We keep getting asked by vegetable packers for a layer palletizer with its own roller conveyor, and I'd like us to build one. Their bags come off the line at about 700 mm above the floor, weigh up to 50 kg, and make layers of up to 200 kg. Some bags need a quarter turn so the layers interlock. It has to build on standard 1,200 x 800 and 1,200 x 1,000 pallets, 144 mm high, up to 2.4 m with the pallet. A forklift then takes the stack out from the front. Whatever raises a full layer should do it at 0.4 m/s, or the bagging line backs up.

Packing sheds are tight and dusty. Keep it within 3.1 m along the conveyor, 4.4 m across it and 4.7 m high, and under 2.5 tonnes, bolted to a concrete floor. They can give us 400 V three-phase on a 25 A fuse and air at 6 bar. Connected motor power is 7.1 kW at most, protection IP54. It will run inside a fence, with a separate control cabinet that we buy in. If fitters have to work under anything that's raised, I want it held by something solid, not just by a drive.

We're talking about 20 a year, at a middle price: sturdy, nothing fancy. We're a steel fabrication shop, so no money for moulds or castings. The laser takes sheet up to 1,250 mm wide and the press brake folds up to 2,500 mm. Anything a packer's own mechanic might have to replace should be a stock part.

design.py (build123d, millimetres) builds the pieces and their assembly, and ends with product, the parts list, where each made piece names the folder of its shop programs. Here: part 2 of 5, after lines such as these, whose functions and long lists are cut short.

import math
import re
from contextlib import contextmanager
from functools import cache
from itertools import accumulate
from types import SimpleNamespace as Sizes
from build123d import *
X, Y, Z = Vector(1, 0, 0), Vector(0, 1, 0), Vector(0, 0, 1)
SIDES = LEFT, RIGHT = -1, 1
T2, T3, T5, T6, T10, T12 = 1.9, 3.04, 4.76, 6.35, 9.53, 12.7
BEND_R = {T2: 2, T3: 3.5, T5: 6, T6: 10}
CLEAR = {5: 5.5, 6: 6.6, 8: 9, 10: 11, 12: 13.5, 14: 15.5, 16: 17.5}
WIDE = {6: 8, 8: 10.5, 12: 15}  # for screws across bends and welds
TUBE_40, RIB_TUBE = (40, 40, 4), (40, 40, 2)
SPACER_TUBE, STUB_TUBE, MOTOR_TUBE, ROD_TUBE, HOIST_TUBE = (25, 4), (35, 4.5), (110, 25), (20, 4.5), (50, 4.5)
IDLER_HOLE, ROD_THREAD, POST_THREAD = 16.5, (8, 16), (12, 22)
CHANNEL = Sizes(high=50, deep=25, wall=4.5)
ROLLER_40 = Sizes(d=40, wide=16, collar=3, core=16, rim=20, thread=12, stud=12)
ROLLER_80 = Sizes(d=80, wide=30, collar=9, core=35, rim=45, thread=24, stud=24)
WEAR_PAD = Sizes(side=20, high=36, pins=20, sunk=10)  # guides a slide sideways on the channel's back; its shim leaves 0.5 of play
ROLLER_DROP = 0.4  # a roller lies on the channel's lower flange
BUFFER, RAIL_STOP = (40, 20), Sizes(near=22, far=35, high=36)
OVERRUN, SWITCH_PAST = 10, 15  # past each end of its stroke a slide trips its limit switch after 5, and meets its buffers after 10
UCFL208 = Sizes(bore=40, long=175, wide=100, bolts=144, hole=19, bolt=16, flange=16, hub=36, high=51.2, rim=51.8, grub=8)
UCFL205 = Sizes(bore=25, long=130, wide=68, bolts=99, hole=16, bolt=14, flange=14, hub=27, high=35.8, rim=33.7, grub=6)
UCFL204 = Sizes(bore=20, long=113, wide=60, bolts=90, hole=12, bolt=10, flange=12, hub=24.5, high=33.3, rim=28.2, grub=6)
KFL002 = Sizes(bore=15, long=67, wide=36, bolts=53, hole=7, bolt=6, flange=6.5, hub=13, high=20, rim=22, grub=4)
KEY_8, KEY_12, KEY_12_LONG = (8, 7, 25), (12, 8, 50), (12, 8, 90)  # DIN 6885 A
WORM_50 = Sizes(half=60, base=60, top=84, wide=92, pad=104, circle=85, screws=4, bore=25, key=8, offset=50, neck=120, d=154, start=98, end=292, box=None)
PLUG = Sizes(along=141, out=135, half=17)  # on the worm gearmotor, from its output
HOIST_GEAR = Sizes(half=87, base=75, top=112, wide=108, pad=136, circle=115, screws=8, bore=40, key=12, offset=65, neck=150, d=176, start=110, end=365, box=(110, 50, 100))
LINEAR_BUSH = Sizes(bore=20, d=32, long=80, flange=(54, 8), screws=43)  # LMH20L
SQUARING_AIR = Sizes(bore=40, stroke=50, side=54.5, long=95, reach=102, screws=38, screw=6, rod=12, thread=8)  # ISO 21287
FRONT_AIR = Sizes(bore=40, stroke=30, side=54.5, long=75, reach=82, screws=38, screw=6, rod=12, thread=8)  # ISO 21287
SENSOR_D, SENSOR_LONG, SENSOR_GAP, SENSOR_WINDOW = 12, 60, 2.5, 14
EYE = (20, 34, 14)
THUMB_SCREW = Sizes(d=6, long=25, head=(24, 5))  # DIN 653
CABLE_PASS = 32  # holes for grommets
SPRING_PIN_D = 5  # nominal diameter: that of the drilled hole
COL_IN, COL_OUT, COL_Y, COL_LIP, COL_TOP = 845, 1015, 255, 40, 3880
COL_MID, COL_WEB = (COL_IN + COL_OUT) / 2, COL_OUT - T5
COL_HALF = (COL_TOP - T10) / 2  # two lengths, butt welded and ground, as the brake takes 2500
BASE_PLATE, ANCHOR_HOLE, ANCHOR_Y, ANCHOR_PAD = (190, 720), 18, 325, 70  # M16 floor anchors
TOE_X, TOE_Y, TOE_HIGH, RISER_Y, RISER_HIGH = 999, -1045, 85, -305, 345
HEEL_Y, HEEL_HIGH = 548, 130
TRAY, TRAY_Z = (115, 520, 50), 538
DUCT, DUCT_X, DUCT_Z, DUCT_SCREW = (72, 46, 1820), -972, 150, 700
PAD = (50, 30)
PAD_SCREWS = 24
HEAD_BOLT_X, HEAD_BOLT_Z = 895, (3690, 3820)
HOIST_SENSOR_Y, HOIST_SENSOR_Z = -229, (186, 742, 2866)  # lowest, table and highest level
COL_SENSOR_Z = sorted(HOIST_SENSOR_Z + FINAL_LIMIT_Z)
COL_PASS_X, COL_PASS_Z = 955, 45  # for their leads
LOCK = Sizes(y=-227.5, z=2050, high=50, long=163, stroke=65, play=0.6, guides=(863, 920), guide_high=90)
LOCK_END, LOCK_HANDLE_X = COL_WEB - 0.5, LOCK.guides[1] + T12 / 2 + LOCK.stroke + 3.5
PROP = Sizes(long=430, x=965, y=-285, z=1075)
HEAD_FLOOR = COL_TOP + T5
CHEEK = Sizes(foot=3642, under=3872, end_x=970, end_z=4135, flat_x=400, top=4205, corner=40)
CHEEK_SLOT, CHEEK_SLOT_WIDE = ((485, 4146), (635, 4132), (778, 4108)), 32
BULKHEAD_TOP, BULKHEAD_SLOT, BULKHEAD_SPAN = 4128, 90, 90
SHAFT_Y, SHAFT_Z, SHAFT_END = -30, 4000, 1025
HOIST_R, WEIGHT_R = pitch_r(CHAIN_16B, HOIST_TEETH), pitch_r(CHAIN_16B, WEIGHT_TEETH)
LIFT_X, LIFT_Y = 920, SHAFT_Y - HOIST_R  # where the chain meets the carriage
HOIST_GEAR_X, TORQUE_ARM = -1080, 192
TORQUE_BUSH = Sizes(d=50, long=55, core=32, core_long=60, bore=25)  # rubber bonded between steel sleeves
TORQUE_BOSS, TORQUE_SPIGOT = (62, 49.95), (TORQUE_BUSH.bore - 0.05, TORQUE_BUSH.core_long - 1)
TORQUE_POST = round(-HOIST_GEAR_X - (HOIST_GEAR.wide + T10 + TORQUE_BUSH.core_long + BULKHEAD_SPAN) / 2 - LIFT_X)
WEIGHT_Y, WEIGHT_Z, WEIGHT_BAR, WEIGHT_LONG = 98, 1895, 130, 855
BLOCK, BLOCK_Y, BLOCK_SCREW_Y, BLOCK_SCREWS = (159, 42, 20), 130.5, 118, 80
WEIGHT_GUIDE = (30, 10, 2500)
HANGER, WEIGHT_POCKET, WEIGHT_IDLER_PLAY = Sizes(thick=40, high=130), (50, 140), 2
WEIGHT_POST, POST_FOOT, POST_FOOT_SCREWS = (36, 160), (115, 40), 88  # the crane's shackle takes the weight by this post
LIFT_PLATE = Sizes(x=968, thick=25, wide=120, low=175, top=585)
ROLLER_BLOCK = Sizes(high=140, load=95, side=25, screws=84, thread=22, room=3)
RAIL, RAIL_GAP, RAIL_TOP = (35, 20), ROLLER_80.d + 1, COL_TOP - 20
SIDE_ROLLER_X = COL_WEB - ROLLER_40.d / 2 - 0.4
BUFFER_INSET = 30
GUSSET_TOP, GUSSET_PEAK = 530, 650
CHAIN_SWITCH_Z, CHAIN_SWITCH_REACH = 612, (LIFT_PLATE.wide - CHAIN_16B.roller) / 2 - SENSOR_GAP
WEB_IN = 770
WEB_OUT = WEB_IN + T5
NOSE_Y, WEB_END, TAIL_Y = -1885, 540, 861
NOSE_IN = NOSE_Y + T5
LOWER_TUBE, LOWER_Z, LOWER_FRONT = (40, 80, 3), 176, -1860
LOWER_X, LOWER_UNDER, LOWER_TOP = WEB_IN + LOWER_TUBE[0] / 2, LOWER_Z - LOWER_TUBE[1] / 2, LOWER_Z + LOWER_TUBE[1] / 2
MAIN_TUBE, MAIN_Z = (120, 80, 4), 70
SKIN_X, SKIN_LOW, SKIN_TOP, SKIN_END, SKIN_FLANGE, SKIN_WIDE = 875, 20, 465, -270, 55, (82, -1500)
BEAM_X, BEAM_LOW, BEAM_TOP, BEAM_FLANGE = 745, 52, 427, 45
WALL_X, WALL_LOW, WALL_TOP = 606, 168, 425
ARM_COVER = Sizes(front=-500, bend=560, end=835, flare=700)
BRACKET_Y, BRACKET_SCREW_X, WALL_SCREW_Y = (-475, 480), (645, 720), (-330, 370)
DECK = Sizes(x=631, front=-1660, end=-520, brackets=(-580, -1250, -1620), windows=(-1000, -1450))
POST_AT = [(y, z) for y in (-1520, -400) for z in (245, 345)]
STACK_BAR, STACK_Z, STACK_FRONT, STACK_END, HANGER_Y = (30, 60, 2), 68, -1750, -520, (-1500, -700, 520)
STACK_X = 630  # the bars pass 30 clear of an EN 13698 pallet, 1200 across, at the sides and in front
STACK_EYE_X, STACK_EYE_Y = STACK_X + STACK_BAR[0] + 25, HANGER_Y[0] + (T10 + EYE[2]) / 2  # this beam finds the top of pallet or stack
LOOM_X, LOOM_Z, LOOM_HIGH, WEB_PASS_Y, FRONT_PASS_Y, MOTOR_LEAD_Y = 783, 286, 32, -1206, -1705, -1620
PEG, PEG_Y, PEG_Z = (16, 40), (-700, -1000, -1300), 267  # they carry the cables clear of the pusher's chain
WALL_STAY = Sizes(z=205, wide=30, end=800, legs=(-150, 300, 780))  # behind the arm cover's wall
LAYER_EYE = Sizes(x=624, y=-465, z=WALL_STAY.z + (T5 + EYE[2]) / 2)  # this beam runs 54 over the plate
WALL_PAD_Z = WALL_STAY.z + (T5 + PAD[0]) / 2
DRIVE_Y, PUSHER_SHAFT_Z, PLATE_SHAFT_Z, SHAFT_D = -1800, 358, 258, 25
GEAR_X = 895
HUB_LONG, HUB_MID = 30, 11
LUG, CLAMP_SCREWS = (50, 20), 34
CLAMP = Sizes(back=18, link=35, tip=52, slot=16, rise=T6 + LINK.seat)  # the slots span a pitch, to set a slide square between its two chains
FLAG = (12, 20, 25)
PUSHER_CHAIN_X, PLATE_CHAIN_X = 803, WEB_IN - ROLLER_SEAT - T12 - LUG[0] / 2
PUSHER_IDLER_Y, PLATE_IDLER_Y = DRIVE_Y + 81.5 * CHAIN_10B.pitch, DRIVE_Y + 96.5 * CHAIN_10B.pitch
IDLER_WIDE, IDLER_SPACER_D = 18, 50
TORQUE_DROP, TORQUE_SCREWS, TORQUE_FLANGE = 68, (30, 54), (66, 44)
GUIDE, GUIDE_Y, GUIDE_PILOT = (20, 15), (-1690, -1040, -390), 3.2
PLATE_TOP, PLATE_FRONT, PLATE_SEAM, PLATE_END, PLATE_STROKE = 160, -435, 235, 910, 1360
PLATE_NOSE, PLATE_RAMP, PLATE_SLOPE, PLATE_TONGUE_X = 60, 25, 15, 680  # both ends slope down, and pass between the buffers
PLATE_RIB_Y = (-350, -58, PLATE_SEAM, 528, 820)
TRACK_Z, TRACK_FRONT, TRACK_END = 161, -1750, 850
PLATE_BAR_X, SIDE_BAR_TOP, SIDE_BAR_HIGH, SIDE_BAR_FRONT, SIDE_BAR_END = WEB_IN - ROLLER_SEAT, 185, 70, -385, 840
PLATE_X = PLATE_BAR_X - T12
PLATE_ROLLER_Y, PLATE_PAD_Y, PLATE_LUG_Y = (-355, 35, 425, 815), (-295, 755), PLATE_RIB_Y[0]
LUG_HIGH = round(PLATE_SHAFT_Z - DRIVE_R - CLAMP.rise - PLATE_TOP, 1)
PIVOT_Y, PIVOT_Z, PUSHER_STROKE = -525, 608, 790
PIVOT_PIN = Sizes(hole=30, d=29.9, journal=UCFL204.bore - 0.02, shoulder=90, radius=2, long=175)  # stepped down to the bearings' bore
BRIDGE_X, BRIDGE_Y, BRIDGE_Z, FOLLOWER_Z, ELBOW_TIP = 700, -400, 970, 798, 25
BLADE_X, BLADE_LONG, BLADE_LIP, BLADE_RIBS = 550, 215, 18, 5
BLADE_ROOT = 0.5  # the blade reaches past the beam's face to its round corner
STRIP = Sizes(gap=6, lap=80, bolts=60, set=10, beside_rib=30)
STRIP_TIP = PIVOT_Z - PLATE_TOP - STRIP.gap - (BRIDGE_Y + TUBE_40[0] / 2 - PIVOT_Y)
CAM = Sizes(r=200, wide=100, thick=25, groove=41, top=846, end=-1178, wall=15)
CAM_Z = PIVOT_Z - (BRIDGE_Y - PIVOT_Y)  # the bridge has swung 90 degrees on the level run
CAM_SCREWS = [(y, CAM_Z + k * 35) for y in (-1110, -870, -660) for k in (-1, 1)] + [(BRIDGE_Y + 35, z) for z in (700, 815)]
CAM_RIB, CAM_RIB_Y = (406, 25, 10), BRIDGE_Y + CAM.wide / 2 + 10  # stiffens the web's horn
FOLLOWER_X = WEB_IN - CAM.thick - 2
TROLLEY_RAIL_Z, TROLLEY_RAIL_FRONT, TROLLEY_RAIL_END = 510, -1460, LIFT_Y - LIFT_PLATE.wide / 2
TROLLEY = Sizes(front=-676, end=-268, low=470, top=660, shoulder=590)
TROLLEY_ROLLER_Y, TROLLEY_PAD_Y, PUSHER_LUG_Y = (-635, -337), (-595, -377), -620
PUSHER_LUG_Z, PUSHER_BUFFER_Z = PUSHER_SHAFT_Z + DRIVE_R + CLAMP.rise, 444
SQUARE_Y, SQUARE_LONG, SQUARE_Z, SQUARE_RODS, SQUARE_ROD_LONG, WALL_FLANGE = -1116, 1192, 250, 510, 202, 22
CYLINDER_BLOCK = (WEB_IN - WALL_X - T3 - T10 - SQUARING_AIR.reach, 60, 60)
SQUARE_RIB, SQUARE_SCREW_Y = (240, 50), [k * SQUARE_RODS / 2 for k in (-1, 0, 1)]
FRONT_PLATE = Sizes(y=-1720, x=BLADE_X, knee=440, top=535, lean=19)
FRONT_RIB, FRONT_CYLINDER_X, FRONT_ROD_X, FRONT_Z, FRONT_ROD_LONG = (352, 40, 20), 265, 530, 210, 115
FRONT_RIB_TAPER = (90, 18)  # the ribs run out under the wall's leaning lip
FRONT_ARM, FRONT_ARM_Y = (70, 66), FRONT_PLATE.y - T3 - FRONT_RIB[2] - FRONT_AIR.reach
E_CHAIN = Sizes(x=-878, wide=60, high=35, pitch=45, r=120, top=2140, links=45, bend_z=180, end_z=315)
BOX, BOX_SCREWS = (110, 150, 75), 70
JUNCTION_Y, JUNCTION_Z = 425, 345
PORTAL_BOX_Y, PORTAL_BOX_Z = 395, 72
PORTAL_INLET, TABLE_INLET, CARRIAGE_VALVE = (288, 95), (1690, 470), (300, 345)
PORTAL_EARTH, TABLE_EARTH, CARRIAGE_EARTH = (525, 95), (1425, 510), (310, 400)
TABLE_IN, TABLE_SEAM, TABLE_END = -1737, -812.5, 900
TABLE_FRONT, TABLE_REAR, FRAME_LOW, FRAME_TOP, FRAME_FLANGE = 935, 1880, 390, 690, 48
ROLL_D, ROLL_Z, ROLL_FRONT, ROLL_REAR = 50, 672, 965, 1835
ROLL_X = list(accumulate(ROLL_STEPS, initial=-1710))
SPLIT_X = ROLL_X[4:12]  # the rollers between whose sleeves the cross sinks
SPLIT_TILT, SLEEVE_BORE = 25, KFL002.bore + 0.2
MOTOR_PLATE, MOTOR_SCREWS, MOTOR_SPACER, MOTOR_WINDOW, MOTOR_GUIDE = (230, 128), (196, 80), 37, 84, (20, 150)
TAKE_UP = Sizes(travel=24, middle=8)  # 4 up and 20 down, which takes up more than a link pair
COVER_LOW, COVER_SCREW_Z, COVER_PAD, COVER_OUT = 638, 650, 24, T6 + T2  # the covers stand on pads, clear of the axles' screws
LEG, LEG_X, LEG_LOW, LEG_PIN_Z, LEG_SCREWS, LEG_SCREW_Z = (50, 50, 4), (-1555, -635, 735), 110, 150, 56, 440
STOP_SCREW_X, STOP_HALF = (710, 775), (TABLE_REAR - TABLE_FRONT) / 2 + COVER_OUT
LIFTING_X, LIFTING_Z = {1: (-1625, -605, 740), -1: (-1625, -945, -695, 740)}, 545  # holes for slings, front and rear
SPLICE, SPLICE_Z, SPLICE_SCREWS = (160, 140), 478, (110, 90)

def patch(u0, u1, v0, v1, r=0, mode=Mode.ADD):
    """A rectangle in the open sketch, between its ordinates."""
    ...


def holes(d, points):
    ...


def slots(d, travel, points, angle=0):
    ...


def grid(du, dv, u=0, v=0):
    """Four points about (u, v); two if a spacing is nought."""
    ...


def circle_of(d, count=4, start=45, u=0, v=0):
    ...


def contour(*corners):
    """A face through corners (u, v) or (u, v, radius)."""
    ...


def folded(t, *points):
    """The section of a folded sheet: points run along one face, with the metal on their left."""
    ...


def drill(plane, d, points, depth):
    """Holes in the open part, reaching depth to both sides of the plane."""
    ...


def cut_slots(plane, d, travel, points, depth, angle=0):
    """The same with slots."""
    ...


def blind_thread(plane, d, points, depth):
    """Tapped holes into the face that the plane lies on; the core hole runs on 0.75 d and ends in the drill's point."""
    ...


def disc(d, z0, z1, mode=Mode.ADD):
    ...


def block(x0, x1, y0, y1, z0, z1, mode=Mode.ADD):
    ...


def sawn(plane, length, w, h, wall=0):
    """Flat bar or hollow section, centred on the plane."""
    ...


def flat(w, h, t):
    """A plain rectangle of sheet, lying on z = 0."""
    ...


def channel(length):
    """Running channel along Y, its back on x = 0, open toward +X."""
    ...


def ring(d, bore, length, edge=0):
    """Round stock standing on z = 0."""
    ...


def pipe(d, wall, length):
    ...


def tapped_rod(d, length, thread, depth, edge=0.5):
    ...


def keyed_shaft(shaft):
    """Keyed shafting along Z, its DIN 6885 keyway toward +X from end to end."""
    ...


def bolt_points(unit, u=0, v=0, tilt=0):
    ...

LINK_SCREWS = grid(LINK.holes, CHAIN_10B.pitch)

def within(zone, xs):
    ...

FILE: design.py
def make_photo_eye():
    with BuildPart() as eye:
        with BuildSketch():
            RectangleRounded(EYE[0], EYE[1], 3)
            holes(CLEAR[6], [(0, 0)])
        extrude(amount=EYE[2])
    return eye.part


def energy_link(end=False):
    """A link along Z; an end link has a floor toward -Y with two screw holes in place of the rungs."""
    w, h, p = E_CHAIN.wide / 2, E_CHAIN.high / 2, E_CHAIN.pitch / 2
    with BuildPart(mode=Mode.PRIVATE) as link:
        with BuildSketch(Plane.YZ):
            Polygon((-h, 4 - p), (-6, -p - 4), (6, -p - 4), (h, 4 - p), (h, p - 4), (6, p + 4), (-6, p + 4), (-h, p - 4), align=None)
        extrude(amount=w, both=True)
        block(8 - w, w - 8, -h, h, -2 * p, 2 * p, Mode.SUBTRACT)
        block(-w, w, -h, 4 - h, -11, 11)
        if end:
            drill(Plane.XZ, CLEAR[6], grid(PAD_SCREWS, 0), h)
        else:
            block(-w, w, h - 4, h, -11, 11)
    return link.part


def make_energy_chain_run():
    with BuildPart() as run:
        add(energy_link(end=True))
        with Locations(*[(0, 0, -k * E_CHAIN.pitch) for k in range(1, E_CHAIN.links)]):
            add(energy_link())
    return run.part


def make_energy_chain_bend():
    step = math.degrees(E_CHAIN.pitch / E_CHAIN.r)
    with BuildPart() as bend:
        with Locations(Pos(0, E_CHAIN.r, E_CHAIN.end_z - E_CHAIN.bend_z) * Rot(0, 0, 180)):
            add(energy_link(end=True))
        with Locations(*[Pos(0, E_CHAIN.r, k * E_CHAIN.pitch) for k in (1, 2)], *[Rot(-k * step, 0, 0) * Pos(0, E_CHAIN.r, 0) for k in range(7)]):
            add(energy_link())
    return bend.part


# ---------------------------------------------------------------- portal


def column(z0):
    """Half a column that starts at height z0: the web's outer face on x = 0, open toward -X."""
    deep = COL_OUT - COL_IN
    with BuildPart() as half:
        with BuildSketch():
            add(folded(T5, (-deep, COL_LIP - COL_Y), (-deep, -COL_Y), (0, -COL_Y), (0, COL_Y), (-deep, COL_Y), (-deep, COL_Y - COL_LIP)))
        extrude(amount=COL_HALF)
        drill(Plane.YZ.offset(-deep), SENSOR_D, [(-HOIST_SENSOR_Y, z - z0) for z in COL_SENSOR_Z], T5)
        with Locations(*[(-deep, k * LOCK.y, LOCK.z - z0) for k in (-1, 1)]):
            Box(2 * T5, T12 + 1.5, LOCK.high + 3, mode=Mode.SUBTRACT)
        drill(Plane.XZ.offset(COL_Y), CABLE_PASS, [(COL_PASS_X - COL_OUT, COL_PASS_Z - z0)], T5)
        drill(Plane.XZ, WIDE[12], [(HEAD_BOLT_X - COL_OUT, z - z0) for z in HEAD_BOLT_Z], COL_Y)
    return half.part


def make_lower_column():
    return column(T10)


def make_upper_column():
    return column(T10 + COL_HALF)


def make_base_plate():
    with BuildPart() as plate:
        with BuildSketch():
            RectangleRounded(*BASE_PLATE, 8)
            holes(ANCHOR_HOLE, [(20, -ANCHOR_Y), (-30, ANCHOR_Y)])
            holes(8, [(-BUFFER_INSET, LIFT_Y)])
        extrude(amount=T10 / 2, both=True)
    return plate.part


def make_toe():
    edge = -BASE_PLATE[1] / 2
    with BuildPart() as toe:
        with BuildSketch(Plane.YZ):
            add(contour((TOE_Y, 0), (edge, 0), (edge, T10), (-COL_Y, T10), (-COL_Y, RISER_HIGH), (RISER_Y, RISER_HIGH, 20), (RISER_Y, TOE_HIGH + 10, 40),
                        (TOE_Y, TOE_HIGH - 10, 8)))
        extrude(amount=T10 / 2, both=True)
    return toe.part


TOE_FLANGE = (TOE_Y + ANCHOR_PAD, -BASE_PLATE[1] / 2)


def make_toe_flange():
    return flat(ANCHOR_PAD, TOE_FLANGE[1] - TOE_FLANGE[0], T10)


def make_heel():
    edge = BASE_PLATE[1] / 2
    with BuildPart() as heel:
        with BuildSketch(Plane.YZ):
            add(contour((COL_Y, T10), (edge, T10), (edge, 0), (HEEL_Y, 0), (HEEL_Y, HEEL_HIGH, 12), (COL_Y, HEEL_HIGH)))
            holes(CLEAR[6], grid(BOX_SCREWS, 0, PORTAL_BOX_Y, PORTAL_BOX_Z) + grid(0, PAD_SCREWS, *PORTAL_INLET) + [PORTAL_EARTH])
        extrude(amount=T10 / 2, both=True)
    return heel.part


def make_anchor_pad():
    with BuildPart() as pad:
        with BuildSketch():
            Rectangle(ANCHOR_PAD, ANCHOR_PAD)
            holes(ANCHOR_HOLE, [(0, 0)])
        extrude(amount=T10)
    return pad.part


def make_column_rail():
    return sawn(Plane.XY, RAIL_TOP - T10, *RAIL)


def make_weight_guide():
    return sawn(Plane.XY, WEIGHT_GUIDE[2], *WEIGHT_GUIDE[:2])


def make_top_stop():
    with BuildPart() as stop:
        with BuildSketch():
            patch(-BUFFER[0] / 2, COL_WEB - LIFT_PLATE.x, -RAIL_GAP / 2, RAIL_GAP / 2)
            holes(8, [(0, 0)])
        extrude(amount=T10)
    return stop.part


def make_lock_guide():
    with BuildPart() as guide:
        with BuildSketch(Plane.YZ):
            patch(T5 - COL_Y - LOCK.y, COL_LIP - COL_Y - LOCK.y, -LOCK.guide_high / 2, LOCK.guide_high / 2)
            patch(-(T12 + LOCK.play) / 2, (T12 + LOCK.play) / 2, -LOCK.high / 2, LOCK.high / 2 + LOCK.play, mode=Mode.SUBTRACT)
        extrude(amount=T12 / 2, both=True)
        disc(THUMB_SCREW.d, 0, LOCK.guide_high, Mode.SUBTRACT)
    return guide.part


def make_lock_bolt():
    with BuildPart() as bolt:
        with BuildSketch(Plane.XZ):
            patch(LOCK_END - LOCK.long, LOCK_END, -LOCK.high / 2, LOCK.high / 2, 4)
        extrude(amount=T12 / 2, both=True)
        blind_thread(Plane((LOCK_HANDLE_X, 0, -LOCK.high / 2), z_dir=-Z), 6, [(0, 0)], 15)
    return bolt.part


def make_cable_tray():
    with BuildPart() as tray:
        with BuildSketch(Plane.XZ):
            add(folded(T3, (-TRAY[0], TRAY[2]), (-TRAY[0], 0), (0, 0), (0, TRAY[2])))
        extrude(amount=TRAY[1] / 2, both=True)
    return tray.part


def make_cable_duct():
    with BuildPart() as duct:
        with BuildSketch():
            add(folded(T2, (-DUCT[0] / 2, DUCT[1]), (-DUCT[0] / 2, 0), (DUCT[0] / 2, 0), (DUCT[0] / 2, DUCT[1])))
        extrude(amount=DUCT[2] / 2 - 1, both=True)
        drill(Plane.XZ, WIDE[6], [(k * PAD_SCREWS / 2, k * DUCT_SCREW) for k in (-1, 1)], T2)
    return duct.part


def make_screw_pad():
    with BuildPart() as pad:
        with BuildSketch(Plane.XZ):
            Rectangle(*PAD)
            holes(6, grid(PAD_SCREWS, 0))
        extrude(amount=-T10)
    return pad.part


def make_head_cheek():
    c = CHEEK
    with BuildPart() as cheek:
        with BuildSketch(Plane.XZ) as half:
            with BuildLine():
                Polyline((c.flat_x, c.top), (0, c.top), (0, c.under), (COL_IN, c.under), (COL_IN, c.foot), (COL_OUT, c.foot), (COL_OUT, HEAD_FLOOR), (c.end_x, c.end_z))
                TangentArc((c.flat_x, c.top), (c.end_x, c.end_z), tangent=(1, 0))
            make_face()
            for corner, r in (((COL_IN, c.under), c.corner), ((c.end_x, c.end_z), c.corner / 2)):
                fillet(half.vertices().sort_by_distance((*corner, 0))[0], r)
            SlotArc(Edge.make_three_point_arc(*CHEEK_SLOT), CHEEK_SLOT_WIDE, mode=Mode.SUBTRACT)
            holes(WIDE[12], [(HEAD_BOLT_X, z) for z in HEAD_BOLT_Z])
            mirror(about=Plane.YZ)
        extrude(amount=T5 / 2, both=True)
    return cheek.part


def make_head_floor():
    with BuildPart() as floor:
        with BuildSketch():
            Rectangle(2 * COL_OUT, 2 * COL_Y)
            for s in SIDES:
                patch(s * LIFT_X - 23, s * LIFT_X + 23, LIFT_Y - 22, SHAFT_Y + HOIST_R + 22, 8, Mode.SUBTRACT)
            holes(CLEAR[16], grid(2 * LIFT_X, 0, 0, WEIGHT_Y + WEIGHT_R))
        extrude(amount=T5)
    return floor.part


def make_bulkhead():
    with BuildPart() as bulkhead:
        with BuildSketch(Plane.YZ):
            patch(-COL_Y, COL_Y, HEAD_FLOOR, BULKHEAD_TOP)
            slots(BULKHEAD_SLOT, 2 * (BULKHEAD_TOP - SHAFT_Z), [(SHAFT_Y, BULKHEAD_TOP)], 90)  # the shaft drops in from above
            holes(CLEAR[UCFL208.bolt], bolt_points(UCFL208, SHAFT_Y, SHAFT_Z))
        extrude(amount=T10 / 2, both=True)
    return bulkhead.part


HOIST_SHAFT = Sizes(d=UCFL208.bore, key=KEY_12, ends=(HOIST_GEAR_X - HOIST_GEAR.wide / 2, SHAFT_END))
HOIST_SLEEVE = -HOIST_GEAR_X - HOIST_GEAR.wide / 2 - LIFT_X - BULKHEAD_SPAN / 2 - UCFL208.high


def make_hoist_shaft():
    with BuildPart() as shaft:
        add(keyed_shaft(HOIST_SHAFT))
        blind_thread(Plane.YX, POST_THREAD[0], [(0, 0)], POST_THREAD[1])
    return shaft.part


def make_hoist_sleeve():
    return pipe(*HOIST_TUBE, HOIST_SLEEVE)


def make_end_washer():
    return ring(56, CLEAR[POST_THREAD[0]], T6)


TORQUE_ARM_SCREWS = circle_of(HOIST_GEAR.circle, HOIST_GEAR.screws)  # on the reducer's inner face


def make_torque_arm():
    eye = TORQUE_BOSS[0] / 2 + 12
    with BuildPart() as arm:
        with BuildSketch(Plane.YZ):
            Circle(HOIST_GEAR.pad / 2 + 4)
            add(contour((-20, -66), (-20, 66), (-TORQUE_ARM - eye, eye - 4, 35), (-TORQUE_ARM - eye, 4 - eye, 35)))
            holes(70, [(0, 0)])
            holes(CLEAR[8], TORQUE_ARM_SCREWS)
            holes(TORQUE_BOSS[0] + 0.2, [(-TORQUE_ARM, 0)])
        extrude(amount=T10)
    return arm.part


def make_torque_boss():
    r, bore, top = TORQUE_BOSS[0] / 2, TORQUE_BOSS[1] / 2, TORQUE_BUSH.long
    with BuildPart() as boss:
        with BuildSketch(Plane.XZ):
            Polygon((bore, 0), (r, 0), (r, top), (bore + 1, top), (bore, top - 1), align=None)
        revolve(axis=Axis.Z)
    return boss.part


def make_torque_post():
    r, spigot, top = TORQUE_BUSH.d / 2, TORQUE_SPIGOT[0] / 2, TORQUE_POST + TORQUE_SPIGOT[1]
    with BuildPart() as post:
        with BuildSketch(Plane.XZ):
            Polygon((0, 0), (r - 1, 0), (r, 1), (r, TORQUE_POST), (spigot, TORQUE_POST), (spigot, top - 1), (spigot - 1, top), (0, top), align=None)
        revolve(axis=Axis.Z)
        blind_thread(Plane.XY.offset(top), POST_THREAD[0], [(0, 0)], POST_THREAD[1])
    return post.part


def make_weight_bar():
    return sawn(Plane.XY, WEIGHT_LONG - HANGER.high, WEIGHT_BAR, WEIGHT_BAR)


def make_weight_cap():
    with BuildPart() as cap:
        with BuildSketch():
            Rectangle(WEIGHT_BAR, 2 * WEIGHT_BAR)
            Rectangle(*WEIGHT_POCKET, mode=Mode.SUBTRACT)
            holes(8, grid(BLOCK_SCREWS, 2 * BLOCK_SCREW_Y, COL_MID - LIFT_X))
            holes(10, grid(POST_FOOT_SCREWS, 0))
        extrude(amount=T12 / 2, both=True)
    return cap.part


BLOCK_HOLES = grid(BLOCK_SCREWS, 0, 0, BLOCK_SCREW_Y - BLOCK_Y)
BLOCK_SEAT, BLOCK_HOLE, BLOCK_SLEEVE = (15, 9), 10.5, (10, 0.8, 11.2)  # the screws bear on steel sleeves


def make_guide_block():
    with BuildPart() as guide:
        with BuildSketch():
            RectangleRounded(*BLOCK[:2], 8)
            holes(BLOCK_HOLE, BLOCK_HOLES)
        extrude(amount=BLOCK[2])
        drill(Plane.XY.offset(BLOCK[2]), BLOCK_SEAT[0], BLOCK_HOLES, BLOCK_SEAT[1])
    return guide.part


def make_block_sleeve():
    return pipe(*BLOCK_SLEEVE)


def make_weight_hanger():
    with BuildPart() as hanger:
        add(sawn(Plane.XZ, 2 * WEIGHT_BAR, HANGER.thick, HANGER.high))
        drill(Plane.YZ, IDLER_HOLE, [(0, 0)], HANGER.thick)
    return hanger.part


WEIGHT_FILLER = WEIGHT_BAR - WEIGHT_POCKET[1] / 2


def make_weight_filler():
    return sawn(Plane.XY, HANGER.high, WEIGHT_POCKET[0], WEIGHT_FILLER)


def make_weight_post():
    wide, high = WEIGHT_POST
    with BuildPart() as post:
        with BuildSketch(Plane.XZ):
            add(contour((-wide / 2, 0), (wide / 2, 0), (wide / 2, high, 10), (-wide / 2, high, 10)))
            holes(CLEAR[12], [(0, high - 20)])
        extrude(amount=T10 / 2, both=True)
    return post.part


def make_weight_prop():
    return sawn(Plane.XY, PROP.long, *LEG)


def make_prop_cap():
    with BuildPart() as cap:
        with BuildSketch():
            RectangleRounded(*LEG[:2], 2 * LEG[2])
            holes(16, [(0, 0)])
        extrude(amount=T12)
    return cap.part


def make_prop_lug():
    reach = -COL_Y - PROP.y
    with BuildPart() as lug:
        with BuildSketch():
            Rectangle(2 * reach, 2 * reach)
            holes(CLEAR[16], [(0, 0)])
        extrude(amount=T10)
    return lug.part


def make_post_foot():
    with BuildPart() as foot:
        with BuildSketch():
            RectangleRounded(*POST_FOOT, 5)
            holes(CLEAR[10], grid(POST_FOOT_SCREWS, 0))
        extrude(amount=T10)
    return foot.part


# ---------------------------------------------------------------- carriage frame

SQUARE_ROD_AT = grid(SQUARE_RODS, 0, SQUARE_Y, SQUARE_Z)
# The limit switches see the pusher's flag, and the studs of the plate's first and last rollers
PUSHER_SENSORS = [(y, PUSHER_LUG_Z - T6 - FLAG[2] + 8) for y in (PUSHER_LUG_Y + SWITCH_PAST, PUSHER_LUG_Y - PUSHER_STROKE - SWITCH_PAST)]
PLATE_SENSOR_Y = (PLATE_ROLLER_Y[0] - PLATE_STROKE - SWITCH_PAST, PLATE_ROLLER_Y[-1] + SWITCH_PAST)
PUSHER_SENSOR_REACH = PUSHER_CHAIN_X - (CLAMP_SCREWS + FLAG[0]) / 2 - SENSOR_GAP - WEB_IN
PLATE_SENSOR_REACH = LOWER_TUBE[0] + CHANNEL.wall - 0.2
LOWER_Y, TRACK_Y = (LOWER_FRONT + TAIL_Y) / 2, (TRACK_FRONT + TRACK_END) / 2
TUBE_SENSORS = [(y - LOWER_Y, TRACK_Z - LOWER_Z) for y in PLATE_SENSOR_Y]
WEB_TOP, HORN_END, WEB_STEP = TROLLEY_RAIL_Z + CHANNEL.high / 2, BRIDGE_Y + CAM.wide / 2 + 22, LIFT_Y + LIFT_PLATE.wide / 2 + 10


def make_side_web():
    deck, near, horn = WALL_TOP - T2, BRIDGE_Y + CAM.groove / 2, CAM.top + 1 + T5
    with BuildPart() as web:
        with BuildSketch(Plane.YZ):
            add(contour((NOSE_IN, LOWER_TOP), (WEB_END, LOWER_TOP), (WEB_END, deck), (WEB_STEP, deck, 10), (WEB_STEP, WEB_TOP, 5), (HORN_END, WEB_TOP, 10),
                        (HORN_END, horn, 5), (near, horn), (near, WEB_TOP, 60), (TROLLEY_RAIL_FRONT, WEB_TOP), (TROLLEY_RAIL_FRONT, deck + 20, 10), (NOSE_IN, deck + 20)))
            for z in (PUSHER_SHAFT_Z, PLATE_SHAFT_Z):
                holes(SHAFT_D + 15, [(DRIVE_Y, z)])
                holes(CLEAR[UCFL205.bolt], bolt_points(UCFL205, DRIVE_Y, z))
            slots(IDLER_HOLE, 24, [(PUSHER_IDLER_Y, PUSHER_SHAFT_Z), (PLATE_IDLER_Y, PLATE_SHAFT_Z)])  # the idlers slide to tension the chains
            holes(LINEAR_BUSH.bore + 4, SQUARE_ROD_AT)
            holes(5, [p for at in SQUARE_ROD_AT for p in grid(LINEAR_BUSH.screws, 0, *at)])
            holes(CLEAR[6], grid(SQUARING_AIR.screws, SQUARING_AIR.screws, SQUARE_Y, SQUARE_Z) + grid(0, BOX_SCREWS, JUNCTION_Y, JUNCTION_Z))
            holes(CLEAR[6], grid(0, PAD_SCREWS, *CARRIAGE_VALVE) + [CARRIAGE_EARTH])
            holes(5, CAM_SCREWS)
            holes(SENSOR_D, PUSHER_SENSORS)
            holes(CABLE_PASS, [(WEB_PASS_Y, SQUARE_Z), (FRONT_PASS_Y, SQUARE_Z)])  # air and sensor lines
        extrude(amount=T5 / 2, both=True)
    return web.part


def make_lower_tube():
    with BuildPart() as tube:
        add(sawn(Plane.XZ, TAIL_Y - LOWER_FRONT, *LOWER_TUBE))
        for s, d in zip(SIDES, (SENSOR_D, SENSOR_WINDOW)):
            drill(Plane.YZ.offset(s * LOWER_TUBE[0] / 2), d, TUBE_SENSORS, LOWER_TUBE[2])
    return tube.part


def make_plate_track():
    with BuildPart() as track:
        add(channel(TRACK_END - TRACK_FRONT))
        drill(Plane.YZ, SENSOR_WINDOW, [(y - TRACK_Y, 0) for y in PLATE_SENSOR_Y], CHANNEL.wall)
    return track.part


def make_trolley_rail():
    with BuildPart() as rail:
        with Locations((0, (TROLLEY_RAIL_FRONT + TROLLEY_RAIL_END) / 2)):
            add(channel(TROLLEY_RAIL_END - TROLLEY_RAIL_FRONT))
        tips = [(y, k * (z - TROLLEY_RAIL_Z)) for y, z in CAM_SCREWS if abs(z - TROLLEY_RAIL_Z) < CHANNEL.high / 2 for k in (-1, 1)]
        drill(Plane.YZ, WIDE[6], tips, CHANNEL.wall)  # room for the tips of the cam track's screws, on either hand
    return rail.part


def make_cam_rib():
    return sawn(Plane.XY, *CAM_RIB)


TRACK_COVER = (CAM.end - 1, BRIDGE_Y - CAM.r)  # the steel rim leaves the cam track 1 to grow at each end
TRACK_COVER_Z = CAM_Z + CAM.wide / 2 + 0.1  # the cover backs the track where the follower presses upward
WEB_FLANGE = (35, WEB_STEP - HORN_END - 10)


def make_track_cap():
    return flat(CAM.thick, CAM.wide + 4, T5)


def make_track_cover():
    return flat(CAM.thick, TRACK_COVER[1] - TRACK_COVER[0], T6)


def make_web_flange():
    return flat(*WEB_FLANGE, T5)


def make_cable_peg():
    return ring(PEG[0], 0, PEG[1])

def make_wall_stay():
    w, c, back = WALL_STAY, ARM_COVER, WALL_X + T2 + 0.6
    tip = back + (c.flare - WALL_X) * (w.end - c.bend) / (c.end - c.bend)
    with BuildPart() as stay:
        with BuildSketch():
            add(contour((back, c.front + 10, 5), (back + w.wide, c.front + 10, 5), (back + w.wide, c.bend), (tip + w.wide, w.end), (tip, w.end), (back, c.bend)))
            for y in w.legs:
                patch(back + w.wide / 2 if y < c.bend else tip, WEB_IN, y - 20, y + 20)
            holes(6, [(LAYER_EYE.x, LAYER_EYE.y)])
        extrude(amount=T5 / 2, both=True)
    return stay.part


def make_rail_stop():
    with BuildPart() as stop:
        with BuildSketch(Plane.XZ):
            patch(-RAIL_STOP.near, RAIL_STOP.far, -RAIL_STOP.high / 2, RAIL_STOP.high / 2)
            holes(8, [(0, 0)])
        extrude(amount=T10 / 2, both=True)
    return stop.part


ROLLER_BLOCK_SCREWS = grid(0, ROLLER_BLOCK.screws)
LIFT_PLATE_IN = LIFT_PLATE.x - LIFT_PLATE.thick


def make_lift_plate():
    p = LIFT_PLATE
    with BuildPart() as plate:
        block(-p.thick / 2, p.thick / 2, -p.wide / 2, p.wide / 2, p.low, p.top)
        for z, way in ((p.low, -Z), (p.top, Z)):
            blind_thread(Plane((0, 0, z), x_dir=X, z_dir=way), 12, ROLLER_BLOCK_SCREWS, ROLLER_BLOCK.thread)
    return plate.part


def make_roller_block():
    p = LIFT_PLATE
    with BuildPart() as carrier:
        block(-p.thick / 2, p.thick / 2, -p.wide / 2, p.wide / 2, 0, ROLLER_BLOCK.high)
        drill(Plane.YZ, ROLLER_80.thread, [(0, ROLLER_BLOCK.load)], p.thick)
        drill(Plane.XY, WIDE[12], ROLLER_BLOCK_SCREWS, ROLLER_BLOCK.high)
    return carrier.part


def make_lift_gusset():
    outer, tube, low = LIFT_PLATE_IN - ROLLER_BLOCK.room, WEB_IN + LOWER_TUBE[0], MAIN_Z + MAIN_TUBE[1] / 2
    with BuildPart() as gusset:
        with BuildSketch(Plane.XZ):
            add(contour((WEB_OUT, low), (outer, low), (outer, GUSSET_PEAK), (outer - 15, GUSSET_PEAK), (COL_IN, GUSSET_TOP), (WEB_OUT, GUSSET_TOP),
                        (WEB_OUT, LOWER_TOP), (tube, LOWER_TOP), (tube, LOWER_UNDER - 0.5), (WEB_OUT, LOWER_UNDER - 0.5)))
            patch(outer - 5, LIFT_PLATE_IN, LIFT_PLATE.low + 5, LIFT_PLATE.top - 5)
            holes(SENSOR_D, [(LIFT_X, CHAIN_SWITCH_Z)])
            patch(WEB_IN - 5, tube, LOOM_Z - LOOM_HIGH / 2, LOOM_Z + LOOM_HIGH / 2, 6, Mode.SUBTRACT)  # cable way
            patch(LIFT_X - 85, LIFT_X + 5, GUSSET_TOP - 100, GUSSET_TOP - T10 - 1, 8, Mode.SUBTRACT)  # spanner window
        extrude(amount=T10 / 2, both=True)
    return gusset.part


def make_anchor_plate():
    half = LIFT_PLATE.wide / 2 - T10
    with BuildPart() as plate:
        with BuildSketch():
            patch(WEB_OUT - LIFT_X, LIFT_PLATE_IN - LIFT_X, -half, half)
            holes(CLEAR[16], [(0, 0)])
        extrude(amount=-T10)
    return plate.part


def make_roller_lug():
    with BuildPart() as lug:
        with BuildSketch(Plane.XZ):
            add(contour((LIFT_PLATE.x - SIDE_ROLLER_X, -25), (15, -18, 8), (15, 18, 8), (LIFT_PLATE.x - SIDE_ROLLER_X, 25)))
            holes(ROLLER_40.thread, [(0, 0)])
        extrude(amount=T12 / 2, both=True)
    return lug.part


def make_main_cross_tube():
    return sawn(Plane.YZ, 2 * (LIFT_PLATE_IN - ROLLER_BLOCK.room), *MAIN_TUBE)


def make_front_cross_tube():
    return sawn(Plane.YZ, 2 * WEB_IN, *TUBE_40)


def make_rear_tie():
    return sawn(Plane.YZ, 2 * (STACK_X + STACK_BAR[0]), *STACK_BAR)


def make_side_stack_bar():
    with BuildPart() as bar:
        add(sawn(Plane.XZ, STACK_END - STACK_FRONT, *STACK_BAR))
        drill(Plane.YZ, SENSOR_WINDOW, [(STACK_EYE_Y - (STACK_FRONT + STACK_END) / 2, 0)], STACK_BAR[0])
    return bar.part


def make_cross_stack_bar():
    return sawn(Plane.YZ, 2 * STACK_X, *STACK_BAR)


def make_bar_hanger():
    inner, outer, low, top = STACK_X + STACK_BAR[0], WEB_IN + LOWER_TUBE[0], STACK_Z - STACK_BAR[1] / 2, STACK_Z + STACK_BAR[1] / 2
    with BuildPart() as hanger:
        with BuildSketch(Plane.XZ):
            add(contour((inner, low), (outer, low, 30), (outer, LOWER_UNDER), (WEB_IN, LOWER_UNDER), (WEB_IN, top, 10), (inner, top)))
            holes(6, [(STACK_EYE_X, STACK_Z)])
        extrude(amount=T10 / 2, both=True)
    return hanger.part


def corner_plate(s, shaft_z):
    with BuildPart() as plate:
        with BuildSketch(Plane.XZ):
            add(contour((s * BEAM_X, BEAM_LOW), (s * (SKIN_X - 50), SKIN_LOW), (s * SKIN_X, SKIN_LOW), (s * SKIN_X, SKIN_TOP), (s * (SKIN_X - 50), SKIN_TOP),
                        (s * BEAM_X, BEAM_TOP + 12)))
            holes(WIDE[8], [(s * (GEAR_X - WORM_50.wide / 2 - x), shaft_z - TORQUE_DROP) for x in TORQUE_SCREWS])
        extrude(amount=-T5)
    return plate.part


def make_left_corner_plate():
    return corner_plate(LEFT, PUSHER_SHAFT_Z)


def make_right_corner_plate():
    return corner_plate(RIGHT, PLATE_SHAFT_Z)


def make_front_beam():
    with BuildPart() as beam:
        with BuildSketch(Plane.YZ):
            add(folded(T3, (BEAM_FLANGE, BEAM_TOP), (0, BEAM_TOP), (0, BEAM_LOW), (BEAM_FLANGE, BEAM_LOW)))
        extrude(amount=BEAM_X, both=True)
        cut_slots(Plane.XY.offset(BEAM_TOP), 12, 20, grid(2 * BEAM_X - 110, 0, 0, 25), T3)
        cut_slots(Plane.XZ, 12, 30, [(0, BEAM_LOW + 28)], T3)
    return beam.part


CAP_SCREWS = grid(0, 36)


def make_tube_cap():
    with BuildPart() as cap:
        with BuildSketch(Plane.XZ):
            RectangleRounded(*LOWER_TUBE[:2], 6)
            holes(8, CAP_SCREWS)
        extrude(amount=-T10)
    return cap.part


def make_buffer_plate():
    reach = WEB_IN - RAIL_STOP.far - LOWER_X
    with BuildPart() as plate:
        with BuildSketch(Plane.XZ):
            patch(reach - RAIL_STOP.near, LOWER_TUBE[0] / 2, -LOWER_TUBE[1] / 2, LOWER_TUBE[1] / 2, 6)
            holes(CLEAR[8], CAP_SCREWS)
            holes(8, [(reach, TRACK_Z - LOWER_Z)])
        extrude(amount=T10 / 2, both=True)
    return plate.part


def make_end_rib():
    with BuildPart() as rib:
        with BuildSketch(Plane.XZ):
            patch(WEB_IN, WEB_IN + LOWER_TUBE[0], LOWER_TOP, WALL_TOP)
        extrude(amount=-T5)
    return rib.part


def make_energy_chain_bracket():
    edge = E_CHAIN.x - E_CHAIN.wide / 2
    with BuildPart() as bracket:
        with BuildSketch(Plane.XZ):
            add(contour((edge, LOWER_TOP, 8), (-WEB_IN, LOWER_TOP), (-WEB_IN, WALL_TOP), (-WEB_IN - LOWER_TUBE[0], WALL_TOP), (edge, E_CHAIN.end_z + 30, 8)))
            holes(CLEAR[6], grid(PAD_SCREWS, 0, E_CHAIN.x, E_CHAIN.end_z))
        extrude(amount=-T5)
    return bracket.part


def make_cover_post():
    return tapped_rod(20, SKIN_X - T2 - WEB_OUT, 6, 14, 0)


def make_cover_bracket():
    with BuildPart() as bracket:
        with BuildSketch():
            patch(DECK.x, WEB_IN, -15, 15)
            holes(6, [(x, 0) for x in BRACKET_SCREW_X])
        extrude(amount=-T10)
    return bracket.part


def make_guide_bracket():
    with BuildPart() as bracket:
        with BuildSketch():
            patch(-12, WEB_IN - PLATE_CHAIN_X, -18, 18)
            slots(5, 10, [(0, 0)], 90)  # the plastic guide grows with heat
        extrude(amount=-T5)
    return bracket.part


def make_chain_guide():
    with BuildPart() as guide:
        block(-GUIDE[0] / 2, GUIDE[0] / 2, GUIDE_Y[0] - 40, GUIDE_Y[-1] + 40, -GUIDE[1], 0)
        drill(Plane.XY, GUIDE_PILOT, [(0, y) for y in GUIDE_Y], GUIDE[1])
    return guide.part


def side_cover(shaft_z):
    """The right cover, notched for a gearmotor whose output lies at shaft_z."""
    with BuildPart() as cover:
        with BuildSketch(Plane.XZ.offset(-SKIN_END)):
            add(folded(T2, (-30, SKIN_LOW), (0, SKIN_LOW), (0, SKIN_TOP), (-SKIN_FLANGE, SKIN_TOP)))
        extrude(amount=SKIN_END - NOSE_IN - 1)
        with BuildSketch(Plane.XY.offset(SKIN_TOP)):  # the flange widens ahead of the trolley
            patch(-SKIN_WIDE[0], -SKIN_FLANGE, NOSE_IN + 1, SKIN_WIDE[1])
        extrude(amount=-T2)
        motor_back = DRIVE_Y + WORM_50.offset + WORM_50.d / 2 + 12
        block(-SKIN_WIDE[0], 0, NOSE_Y, DRIVE_Y + WORM_50.top + 6, shaft_z - WORM_50.half - 8, SKIN_TOP, Mode.SUBTRACT)
        block(-SKIN_WIDE[0], 0, NOSE_Y, motor_back, shaft_z + WORM_50.half, SKIN_TOP, Mode.SUBTRACT)
        drill(Plane.YZ, WIDE[6], POST_AT, T2)
        drill(Plane.YZ, CABLE_PASS, [(MOTOR_LEAD_Y, shaft_z + PLUG.along)], T2)
    return cover.part


def mirrored(piece):
    with BuildPart() as other:
        mirror(piece, Plane.YZ)
    return other.part


def make_right_side_cover():
    return side_cover(PLATE_SHAFT_Z)


def make_left_side_cover():
    return mirrored(side_cover(PUSHER_SHAFT_Z))


def make_right_arm_cover():
    c, edge, knee = ARM_COVER, WEB_IN - 1, BEND_R[T2] + T2
    with BuildPart() as cover:
        with BuildSketch(Plane.XZ.offset(-c.front)):
            add(folded(T2, (edge, WALL_TOP), (WALL_X, WALL_TOP), (WALL_X, WALL_LOW)))
        extrude(amount=c.front - c.bend + 15)
        with BuildSketch(Plane.XY.offset(WALL_LOW)):  # the wall flares to lead the row in
            add(folded(T2, (c.flare, c.end), (WALL_X, c.bend), (WALL_X, c.bend - 15)))
        extrude(amount=WALL_TOP - WALL_LOW - T2 - 0.5)
        block(WALL_X, WALL_X + knee, c.bend - 15, c.bend - 12, WALL_TOP - 2 * knee, WALL_TOP, Mode.SUBTRACT)  # bend relief
        with BuildSketch(Plane.XY.offset(WALL_TOP)):
            add(contour((WALL_X + knee + 1, c.bend - 15), (edge, c.bend - 15), (edge, c.end, 5), (c.flare, c.end, 5), (WALL_X + knee + 1, c.bend + 15)))
        extrude(amount=-T2)
        drill(Plane.XY.offset(WALL_TOP), WIDE[6], [(x, y) for x in BRACKET_SCREW_X for y in BRACKET_Y], T2)
        drill(Plane.YZ.offset(WALL_X), WIDE[6], [(y, WALL_PAD_Z + PAD_SCREWS / 2) for y in WALL_SCREW_Y], T2)
        drill(Plane.YZ.offset(WALL_X), SENSOR_WINDOW, [(LAYER_EYE.y, LAYER_EYE.z)], T2)
    return cover.part


def make_left_arm_cover():
    return mirrored(make_right_arm_cover())


DECK_SCREWS = [(x, y) for y in DECK.brackets for x in BRACKET_SCREW_X]


def make_deck_cover():
    with BuildPart() as cover:
        with BuildSketch():
            patch(DECK.x, WEB_IN - 1, DECK.front, DECK.end, 4)
            holes(WIDE[6], DECK_SCREWS)
            slots(30, 50, [(sum(BRACKET_SCREW_X) / 2, y) for y in DECK.windows], 90)  # hand holes
        extrude(amount=T2 / 2, both=True)
    return cover.part


# ---------------------------------------------------------------- carriage drives

GEAR_END = GEAR_X + WORM_50.wide / 2
PUSHER_SHAFT = Sizes(name="pusher shaft", d=SHAFT_D, key=KEY_8, ends=(-GEAR_END, PUSHER_CHAIN_X + 10), keys=(-GEAR_X, HUB_MID - PUSHER_CHAIN_X, PUSHER_CHAIN_X - HUB_MID))
PLATE_SHAFT = Sizes(name="plate shaft", d=SHAFT_D, key=KEY_8, ends=(-WEB_IN - 5, GEAR_END), keys=(HUB_MID - PLATE_CHAIN_X, PLATE_CHAIN_X - HUB_MID, GEAR_X))


def make_pusher_shaft():
    return keyed_shaft(PUSHER_SHAFT)


def make_plate_shaft():
    return keyed_shaft(PLATE_SHAFT)


def make_right_torque_bracket():
    """Its web lies on the gearmotor's face at x = 0, the output on the origin."""
    wall, half, r = NOSE_IN - DRIVE_Y, TORQUE_FLANGE[1] / 2, WORM_50.pad / 2 + 3
    with BuildPart() as bracket:
        with BuildSketch(Plane.XY.offset(-TORQUE_DROP)):
            add(folded(T5, (-TORQUE_FLANGE[0], wall), (0, wall), (0, wall + 20)))
        extrude(amount=half, both=True)
        with BuildSketch(Plane.YZ):
            add(contour((wall + 20, -TORQUE_DROP - half), (wall + 34, 2 - TORQUE_DROP, 10), (-15, -r, 20), (r, -r, 30), (r, r, 30), (-r, r, 30),
                        (wall + 20, half - TORQUE_DROP)))
            holes(50, [(0, 0)])
            holes(CLEAR[8], circle_of(WORM_50.circle))
        extrude(amount=-T5)
        drill(Plane.XZ.offset(-wall), CLEAR[8], [(-x, -TORQUE_DROP) for x in TORQUE_SCREWS], T5)
    return bracket.part


def make_left_torque_bracket():
    return mirrored(make_right_torque_bracket())


def make_torque_pad():
    with BuildPart() as pad:
        with BuildSketch(Plane.XZ):
            RectangleRounded(60, 30, 4)
            holes(CLEAR[8], grid(TORQUE_SCREWS[1] - TORQUE_SCREWS[0], 0))
        extrude(amount=T10)
    return pad.part


PUSHER_SPACER = PUSHER_CHAIN_X - IDLER_WIDE / 2 - WEB_OUT
PLATE_SPACER = WEB_IN - PLATE_CHAIN_X - IDLER_WIDE / 2


def make_pusher_idler_spacer():
    return ring(IDLER_SPACER_D, IDLER_HOLE, PUSHER_SPACER, 0.5)


def make_plate_idler_spacer():
    return ring(IDLER_SPACER_D, IDLER_HOLE, PLATE_SPACER, 0.5)


def make_chain_lug():
    with BuildPart() as lug:
        block(-LUG[0] / 2, LUG[0] / 2, -LUG[1] / 2, LUG[1] / 2, -LUG_HIGH, 0)
        blind_thread(Plane.XY, 6, grid(CLAMP_SCREWS, 0), 13)
    return lug.part


def make_chain_clamp():
    # Carries the attachment link, and is clamped to the slide's lug through its slots
    with BuildPart() as clamp:
        with BuildSketch():
            patch(-LUG[0] / 2, LUG[0] / 2, -CLAMP.back, CLAMP.tip, 3)
            slots(CLEAR[6], CLAMP.slot, grid(CLAMP_SCREWS, 0), 90)
            holes(5, [(u, CLAMP.link + v) for u, v in LINK_SCREWS])
        extrude(amount=T6)
    return clamp.part


def make_switch_flag():
    with BuildPart() as flag:
        add(flat(*FLAG))
        disc(CLEAR[6], 0, FLAG[2], Mode.SUBTRACT)
    return flag.part


def pad_pins(ys, z):
    return [p for y in ys for p in grid(0, WEAR_PAD.pins, y, z)]


def pad_plate(thick, hole):
    with BuildPart() as pad:
        with BuildSketch():
            Rectangle(WEAR_PAD.high, WEAR_PAD.side)
            holes(hole, grid(WEAR_PAD.pins, 0))
        extrude(amount=thick)
    return pad.part


def make_wear_pad():
    return pad_plate(WEAR_PAD.side, SPRING_PIN_D)


def make_pad_shim():
    return pad_plate(T3, CLEAR[SPRING_PIN_D])


# ---------------------------------------------------------------- retracting plate


def plate_sheet(end, slope, shoulder):
    """From the seam to an end whose last stretch slopes down; beyond the shoulder it narrows to a tongue."""
    way = 1 if end > PLATE_SEAM else -1
    section = [(end, -slope * math.tan(math.radians(PLATE_SLOPE))), (end - way * slope, 0), (PLATE_SEAM, 0)][::way]
    with BuildPart() as sheet:
        with BuildSketch(Plane.YZ):
            add(folded(T3, *section))
        extrude(amount=PLATE_X, both=True)
        for s in SIDES:
            block(s * PLATE_TONGUE_X, s * PLATE_X, shoulder, end, -slope, 0, Mode.SUBTRACT)
    return sheet.part


def make_front_plate_sheet():
    return plate_sheet(PLATE_FRONT, PLATE_NOSE, PLATE_RIB_Y[0] - 14)


def make_rear_plate_sheet():
    # Seamed to the front sheet over a rib, as the laser takes 1250
    return plate_sheet(PLATE_END, PLATE_RAMP, SIDE_BAR_END - 8)


def make_plate_rib():
    return sawn(Plane.YZ, 2 * PLATE_X, *RIB_TUBE)


def make_plate_side_bar():
    with BuildPart() as bar:
        with BuildSketch(Plane.YZ):
            patch(SIDE_BAR_FRONT, SIDE_BAR_END, SIDE_BAR_TOP - SIDE_BAR_HIGH, SIDE_BAR_TOP)
            holes(ROLLER_40.thread, [(y, TRACK_Z - ROLLER_DROP) for y in PLATE_ROLLER_Y])
            holes(SPRING_PIN_D, pad_pins(PLATE_PAD_Y, TRACK_Z))
        extrude(amount=T12 / 2, both=True)
    return bar.part


# ---------------------------------------------------------------- pusher


def cam_band(wide, end, top):
    """A band about the follower's path: level from end, round the bend, upright to top."""
    h = wide / 2
    return contour((end, CAM_Z - h), (BRIDGE_Y + h, CAM_Z - h, CAM.r + h), (BRIDGE_Y + h, top), (BRIDGE_Y - h, top), (BRIDGE_Y - h, CAM_Z + h, CAM.r - h),
                   (end, CAM_Z + h))


CAM_GROOVE_END, CAM_GROOVE_TOP = CAM.end + CAM.wall + CAM.groove / 2, CAM.top - CAM.wall - CAM.groove / 2
CAM_SEAT, CAM_HOLE, CAM_SLEEVE = (17, 12), 9.5, (8, 1.2, 13.2)  # the track floats on steel sleeves, as it grows with heat


def cam_groove():
    with BuildSketch(mode=Mode.PRIVATE) as groove:
        add(cam_band(CAM.groove, CAM_GROOVE_END, CAM_GROOVE_TOP))
        with Locations((CAM_GROOVE_END, CAM_Z), (BRIDGE_Y, CAM_GROOVE_TOP)):
            Circle(CAM.groove / 2)
    return groove.sketch


def make_left_cam_track():
    with BuildPart() as track:
        with BuildSketch(Plane.YZ):
            add(cam_band(CAM.wide, CAM.end, CAM.top))
            add(cam_groove(), mode=Mode.SUBTRACT)
            holes(CAM_HOLE, CAM_SCREWS)
        extrude(amount=CAM.thick)
        drill(Plane.YZ.offset(CAM.thick), CAM_SEAT[0], CAM_SCREWS, CAM_SEAT[1])
    return track.part


def make_cam_sleeve():
    return pipe(*CAM_SLEEVE)


def make_right_cam_track():
    return mirrored(make_left_cam_track())


def make_trolley_plate():
    t = TROLLEY
    with BuildPart() as plate:
        with BuildSketch(Plane.YZ):
            add(contour((t.front, t.low, 5), (t.end, t.low, 5), (t.end, t.shoulder, 10), (PIVOT_Y + 50, t.top, 20), (t.front, t.top, 10)))
            patch(PUSHER_LUG_Y - LUG[1] / 2, PUSHER_LUG_Y + LUG[1] / 2, PUSHER_LUG_Z + LUG_HIGH, t.low)
            holes(UCFL204.bore + 15, [(PIVOT_Y, PIVOT_Z)])
            holes(CLEAR[UCFL204.bolt], bolt_points(UCFL204, PIVOT_Y, PIVOT_Z, -45))
            holes(ROLLER_40.thread, [(y, TROLLEY_RAIL_Z - ROLLER_DROP) for y in TROLLEY_ROLLER_Y])
            holes(SPRING_PIN_D, pad_pins(TROLLEY_PAD_Y, TROLLEY_RAIL_Z))
        extrude(amount=T12 / 2, both=True)
    return plate.part


def make_bridge_beam():
    return sawn(Plane.YZ, 2 * BRIDGE_X + TUBE_40[0], *TUBE_40)


def make_bridge_leg():
    return sawn(Plane.XY, BRIDGE_Z - PIVOT_Z, *TUBE_40)


def make_bridge_elbow():
    long = BRIDGE_Y - TUBE_40[0] / 2 - PIVOT_Y + ELBOW_TIP
    with BuildPart() as elbow:
        with Locations((0, BRIDGE_Y - PIVOT_Y - TUBE_40[0] / 2 - long / 2, 0)):
            add(sawn(Plane.XZ, long, *TUBE_40))
        drill(Plane.YZ, PIVOT_PIN.hole, [(0, 0)], TUBE_40[0])
    return elbow.part


def make_pivot_pin():
    p = PIVOT_PIN
    with BuildPart() as pin:
        with BuildSketch(Plane.XZ):
            add(contour((0, 0), (p.d / 2, 0), (p.d / 2, p.shoulder), (p.journal / 2, p.shoulder, p.radius), (p.journal / 2, p.long), (0, p.long)))
        revolve(axis=Axis.Z)
        rims = pin.edges().filter_by(GeomType.CIRCLE).sort_by(Axis.Z)
        chamfer([rims[0], rims[-1]], 1)
    return pin.part


def make_follower_boss():
    return ring(28, ROLLER_40.thread, FOLLOWER_X - BRIDGE_X - TUBE_40[0] / 2, 0.5)


def make_bridge_cap():
    with BuildPart() as cap:
        with BuildSketch():
            RectangleRounded(*TUBE_40[:2], 2 * TUBE_40[2])
        extrude(amount=T2)
    return cap.part


BLADE_RIB_X = [(2 * k / (BLADE_RIBS - 1) - 1) * (BLADE_X - 5) for k in range(BLADE_RIBS)]
STRIP_BOLTS = [(x + k * STRIP.beside_rib, BLADE_LONG - STRIP.bolts) for x in BLADE_RIB_X for k in (-1, 1)][1:-1]


def make_stripping_edge():
    with BuildPart() as strip:
        with BuildSketch(Plane.YZ):
            add(folded(T3, (BLADE_LONG - STRIP.lap, 0), (STRIP_TIP, 0), (STRIP_TIP, BLADE_LIP)))
        extrude(amount=BLADE_X, both=True)
        cut_slots(Plane.XY, CLEAR[8], STRIP.set, STRIP_BOLTS, T3, 90)
    return strip.part


def make_pusher_blade():
    with BuildPart() as blade:
        with BuildSketch(Plane.YZ):
            add(folded(T3, (-BLADE_ROOT, 0), (BLADE_LONG, 0), (BLADE_LONG, BLADE_LIP)))
        extrude(amount=BLADE_X, both=True)
        drill(Plane.XY, CLEAR[8], STRIP_BOLTS, T3)
    return blade.part


def make_blade_rib():
    with BuildPart() as rib:
        with BuildSketch(Plane.YZ):
            Polygon((0, 0), (BLADE_LONG - 8, 0), (BLADE_LONG - 8, 10), (0, 33), align=None)
        extrude(amount=T5 / 2, both=True)
    return rib.part


# ---------------------------------------------------------------- squaring plates


def make_squaring_plate():
    with BuildPart() as plate:
        with BuildSketch(Plane.XZ):
            add(folded(T3, (WALL_FLANGE, WALL_TOP), (0, WALL_TOP), (0, WALL_LOW), (WALL_FLANGE, WALL_LOW)))
        extrude(amount=SQUARE_LONG / 2, both=True)
        drill(Plane.YZ, CLEAR[8], [(y, SQUARE_Z) for y in SQUARE_SCREW_Y], T3)
    return plate.part


def make_squaring_rib():
    with BuildPart() as rib:
        with BuildSketch(Plane.YZ):
            with Locations((0, (WALL_LOW + WALL_TOP) / 2)):
                Rectangle(*SQUARE_RIB[::-1])
            holes(CLEAR[8], [(0, SQUARE_Z)])
        extrude(amount=T10)
    return rib.part


def make_cylinder_block():
    with BuildPart() as spacer:
        add(sawn(Plane.XY, *CYLINDER_BLOCK))
        drill(Plane.XY, CLEAR[SQUARING_AIR.screw], grid(SQUARING_AIR.screws, SQUARING_AIR.screws), CYLINDER_BLOCK[0])
    return spacer.part


def make_squaring_rod():
    return tapped_rod(LINEAR_BUSH.bore, SQUARE_ROD_LONG, *ROD_THREAD, 1)


FRONT_RIB_X = [s * x for s in SIDES for x in (FRONT_CYLINDER_X, FRONT_ROD_X)]
FRONT_RIB_Z = FRONT_PLATE.knee - 2 + FRONT_RIB_TAPER[0] - FRONT_RIB[0] / 2
FRONT_TUBE_TOP = LOWER_UNDER + TUBE_40[1]


def make_front_wall():
    p = FRONT_PLATE
    with BuildPart() as wall:
        with BuildSketch(Plane.YZ):
            add(folded(T3, (-WALL_FLANGE, WALL_LOW), (0, WALL_LOW), (0, p.knee), (-p.lean, p.top)))
        extrude(amount=p.x, both=True)
        drill(Plane.XZ, CLEAR[8], [(x, FRONT_Z) for x in FRONT_RIB_X], T3)
    return wall.part


def make_front_wall_rib():
    top, face, (long, drop) = FRONT_RIB[0] / 2, FRONT_RIB[2] / 2, FRONT_RIB_TAPER
    with BuildPart() as rib:
        with BuildSketch(Plane.YZ):
            add(contour((-face, -top), (face, -top), (face, top - long), (face - drop, top), (-face, top)))
        extrude(amount=FRONT_RIB[1] / 2, both=True)
        drill(Plane.XZ, CLEAR[8], [(0, FRONT_Z - FRONT_RIB_Z)], FRONT_RIB[2])
    return rib.part


def make_front_wall_arm():
    """Stands on the front cross tube, and takes a cylinder or a linear bush."""
    foot = FRONT_TUBE_TOP - FRONT_Z
    with BuildPart() as arm:
        with BuildSketch(Plane.XZ):
            patch(-FRONT_ARM[0] / 2, FRONT_ARM[0] / 2, foot, foot + FRONT_ARM[1])
            holes(LINEAR_BUSH.bore + 4, [(0, 0)])
            holes(CLEAR[FRONT_AIR.screw], grid(FRONT_AIR.screws, FRONT_AIR.screws))
            holes(5, grid(LINEAR_BUSH.screws, 0))
        extrude(amount=T10)
    return arm.part


def make_front_rod():
    return tapped_rod(LINEAR_BUSH.bore, FRONT_ROD_LONG, *ROD_THREAD, 1)


# ---------------------------------------------------------------- table frame


def cover_screws(zone):
    return [(x, COVER_SCREW_Z) for x in (*zone.covers, *within(zone, STOP_SCREW_X))]


def motor_screws(zone):
    return grid(*MOTOR_SCREWS, zone.x, zone.z - TAKE_UP.middle)


def table_frame(zone, inward):
    """A side frame with its outer face on y = 0; inward is +1 at the front and -1 at the rear."""
    section = [(0, FRAME_TOP), (0, FRAME_LOW), (inward * FRAME_FLANGE, FRAME_LOW)][::inward]
    with BuildPart() as frame:
        with BuildSketch(Plane.YZ.offset(zone.start)):
            add(folded(T6, *section))
        extrude(amount=zone.end - zone.start)
        for x in within(zone, ROLL_X):  # the rollers drop in from above, the plain ones by their axles' screws
            cut_slots(Plane.XZ, KFL002.bore + 3 if x in SPLIT_X else CLEAR[8], 2 * (FRAME_TOP - ROLL_Z), [(x, FRAME_TOP)], T6, 90)
        drill(Plane.XZ, CLEAR[8], cover_screws(zone), T6)
        drill(Plane.XZ, CLEAR[8], [p for x in within(zone, LEG_X) for p in grid(LEG_SCREWS, 0, x, LEG_SCREW_Z)], T6)
        drill(Plane.XZ, 30, [(x, LIFTING_Z) for x in within(zone, LIFTING_X[inward])], T6)
        drill(Plane.XZ, CLEAR[8], grid(*SPLICE_SCREWS, TABLE_SEAM, SPLICE_Z), T6)
        for x in within(zone, SPLIT_X):
            drill(Plane.XZ, KFL002.bolt, bolt_points(KFL002, x, ROLL_Z, SPLIT_TILT), T6)
    return frame.part
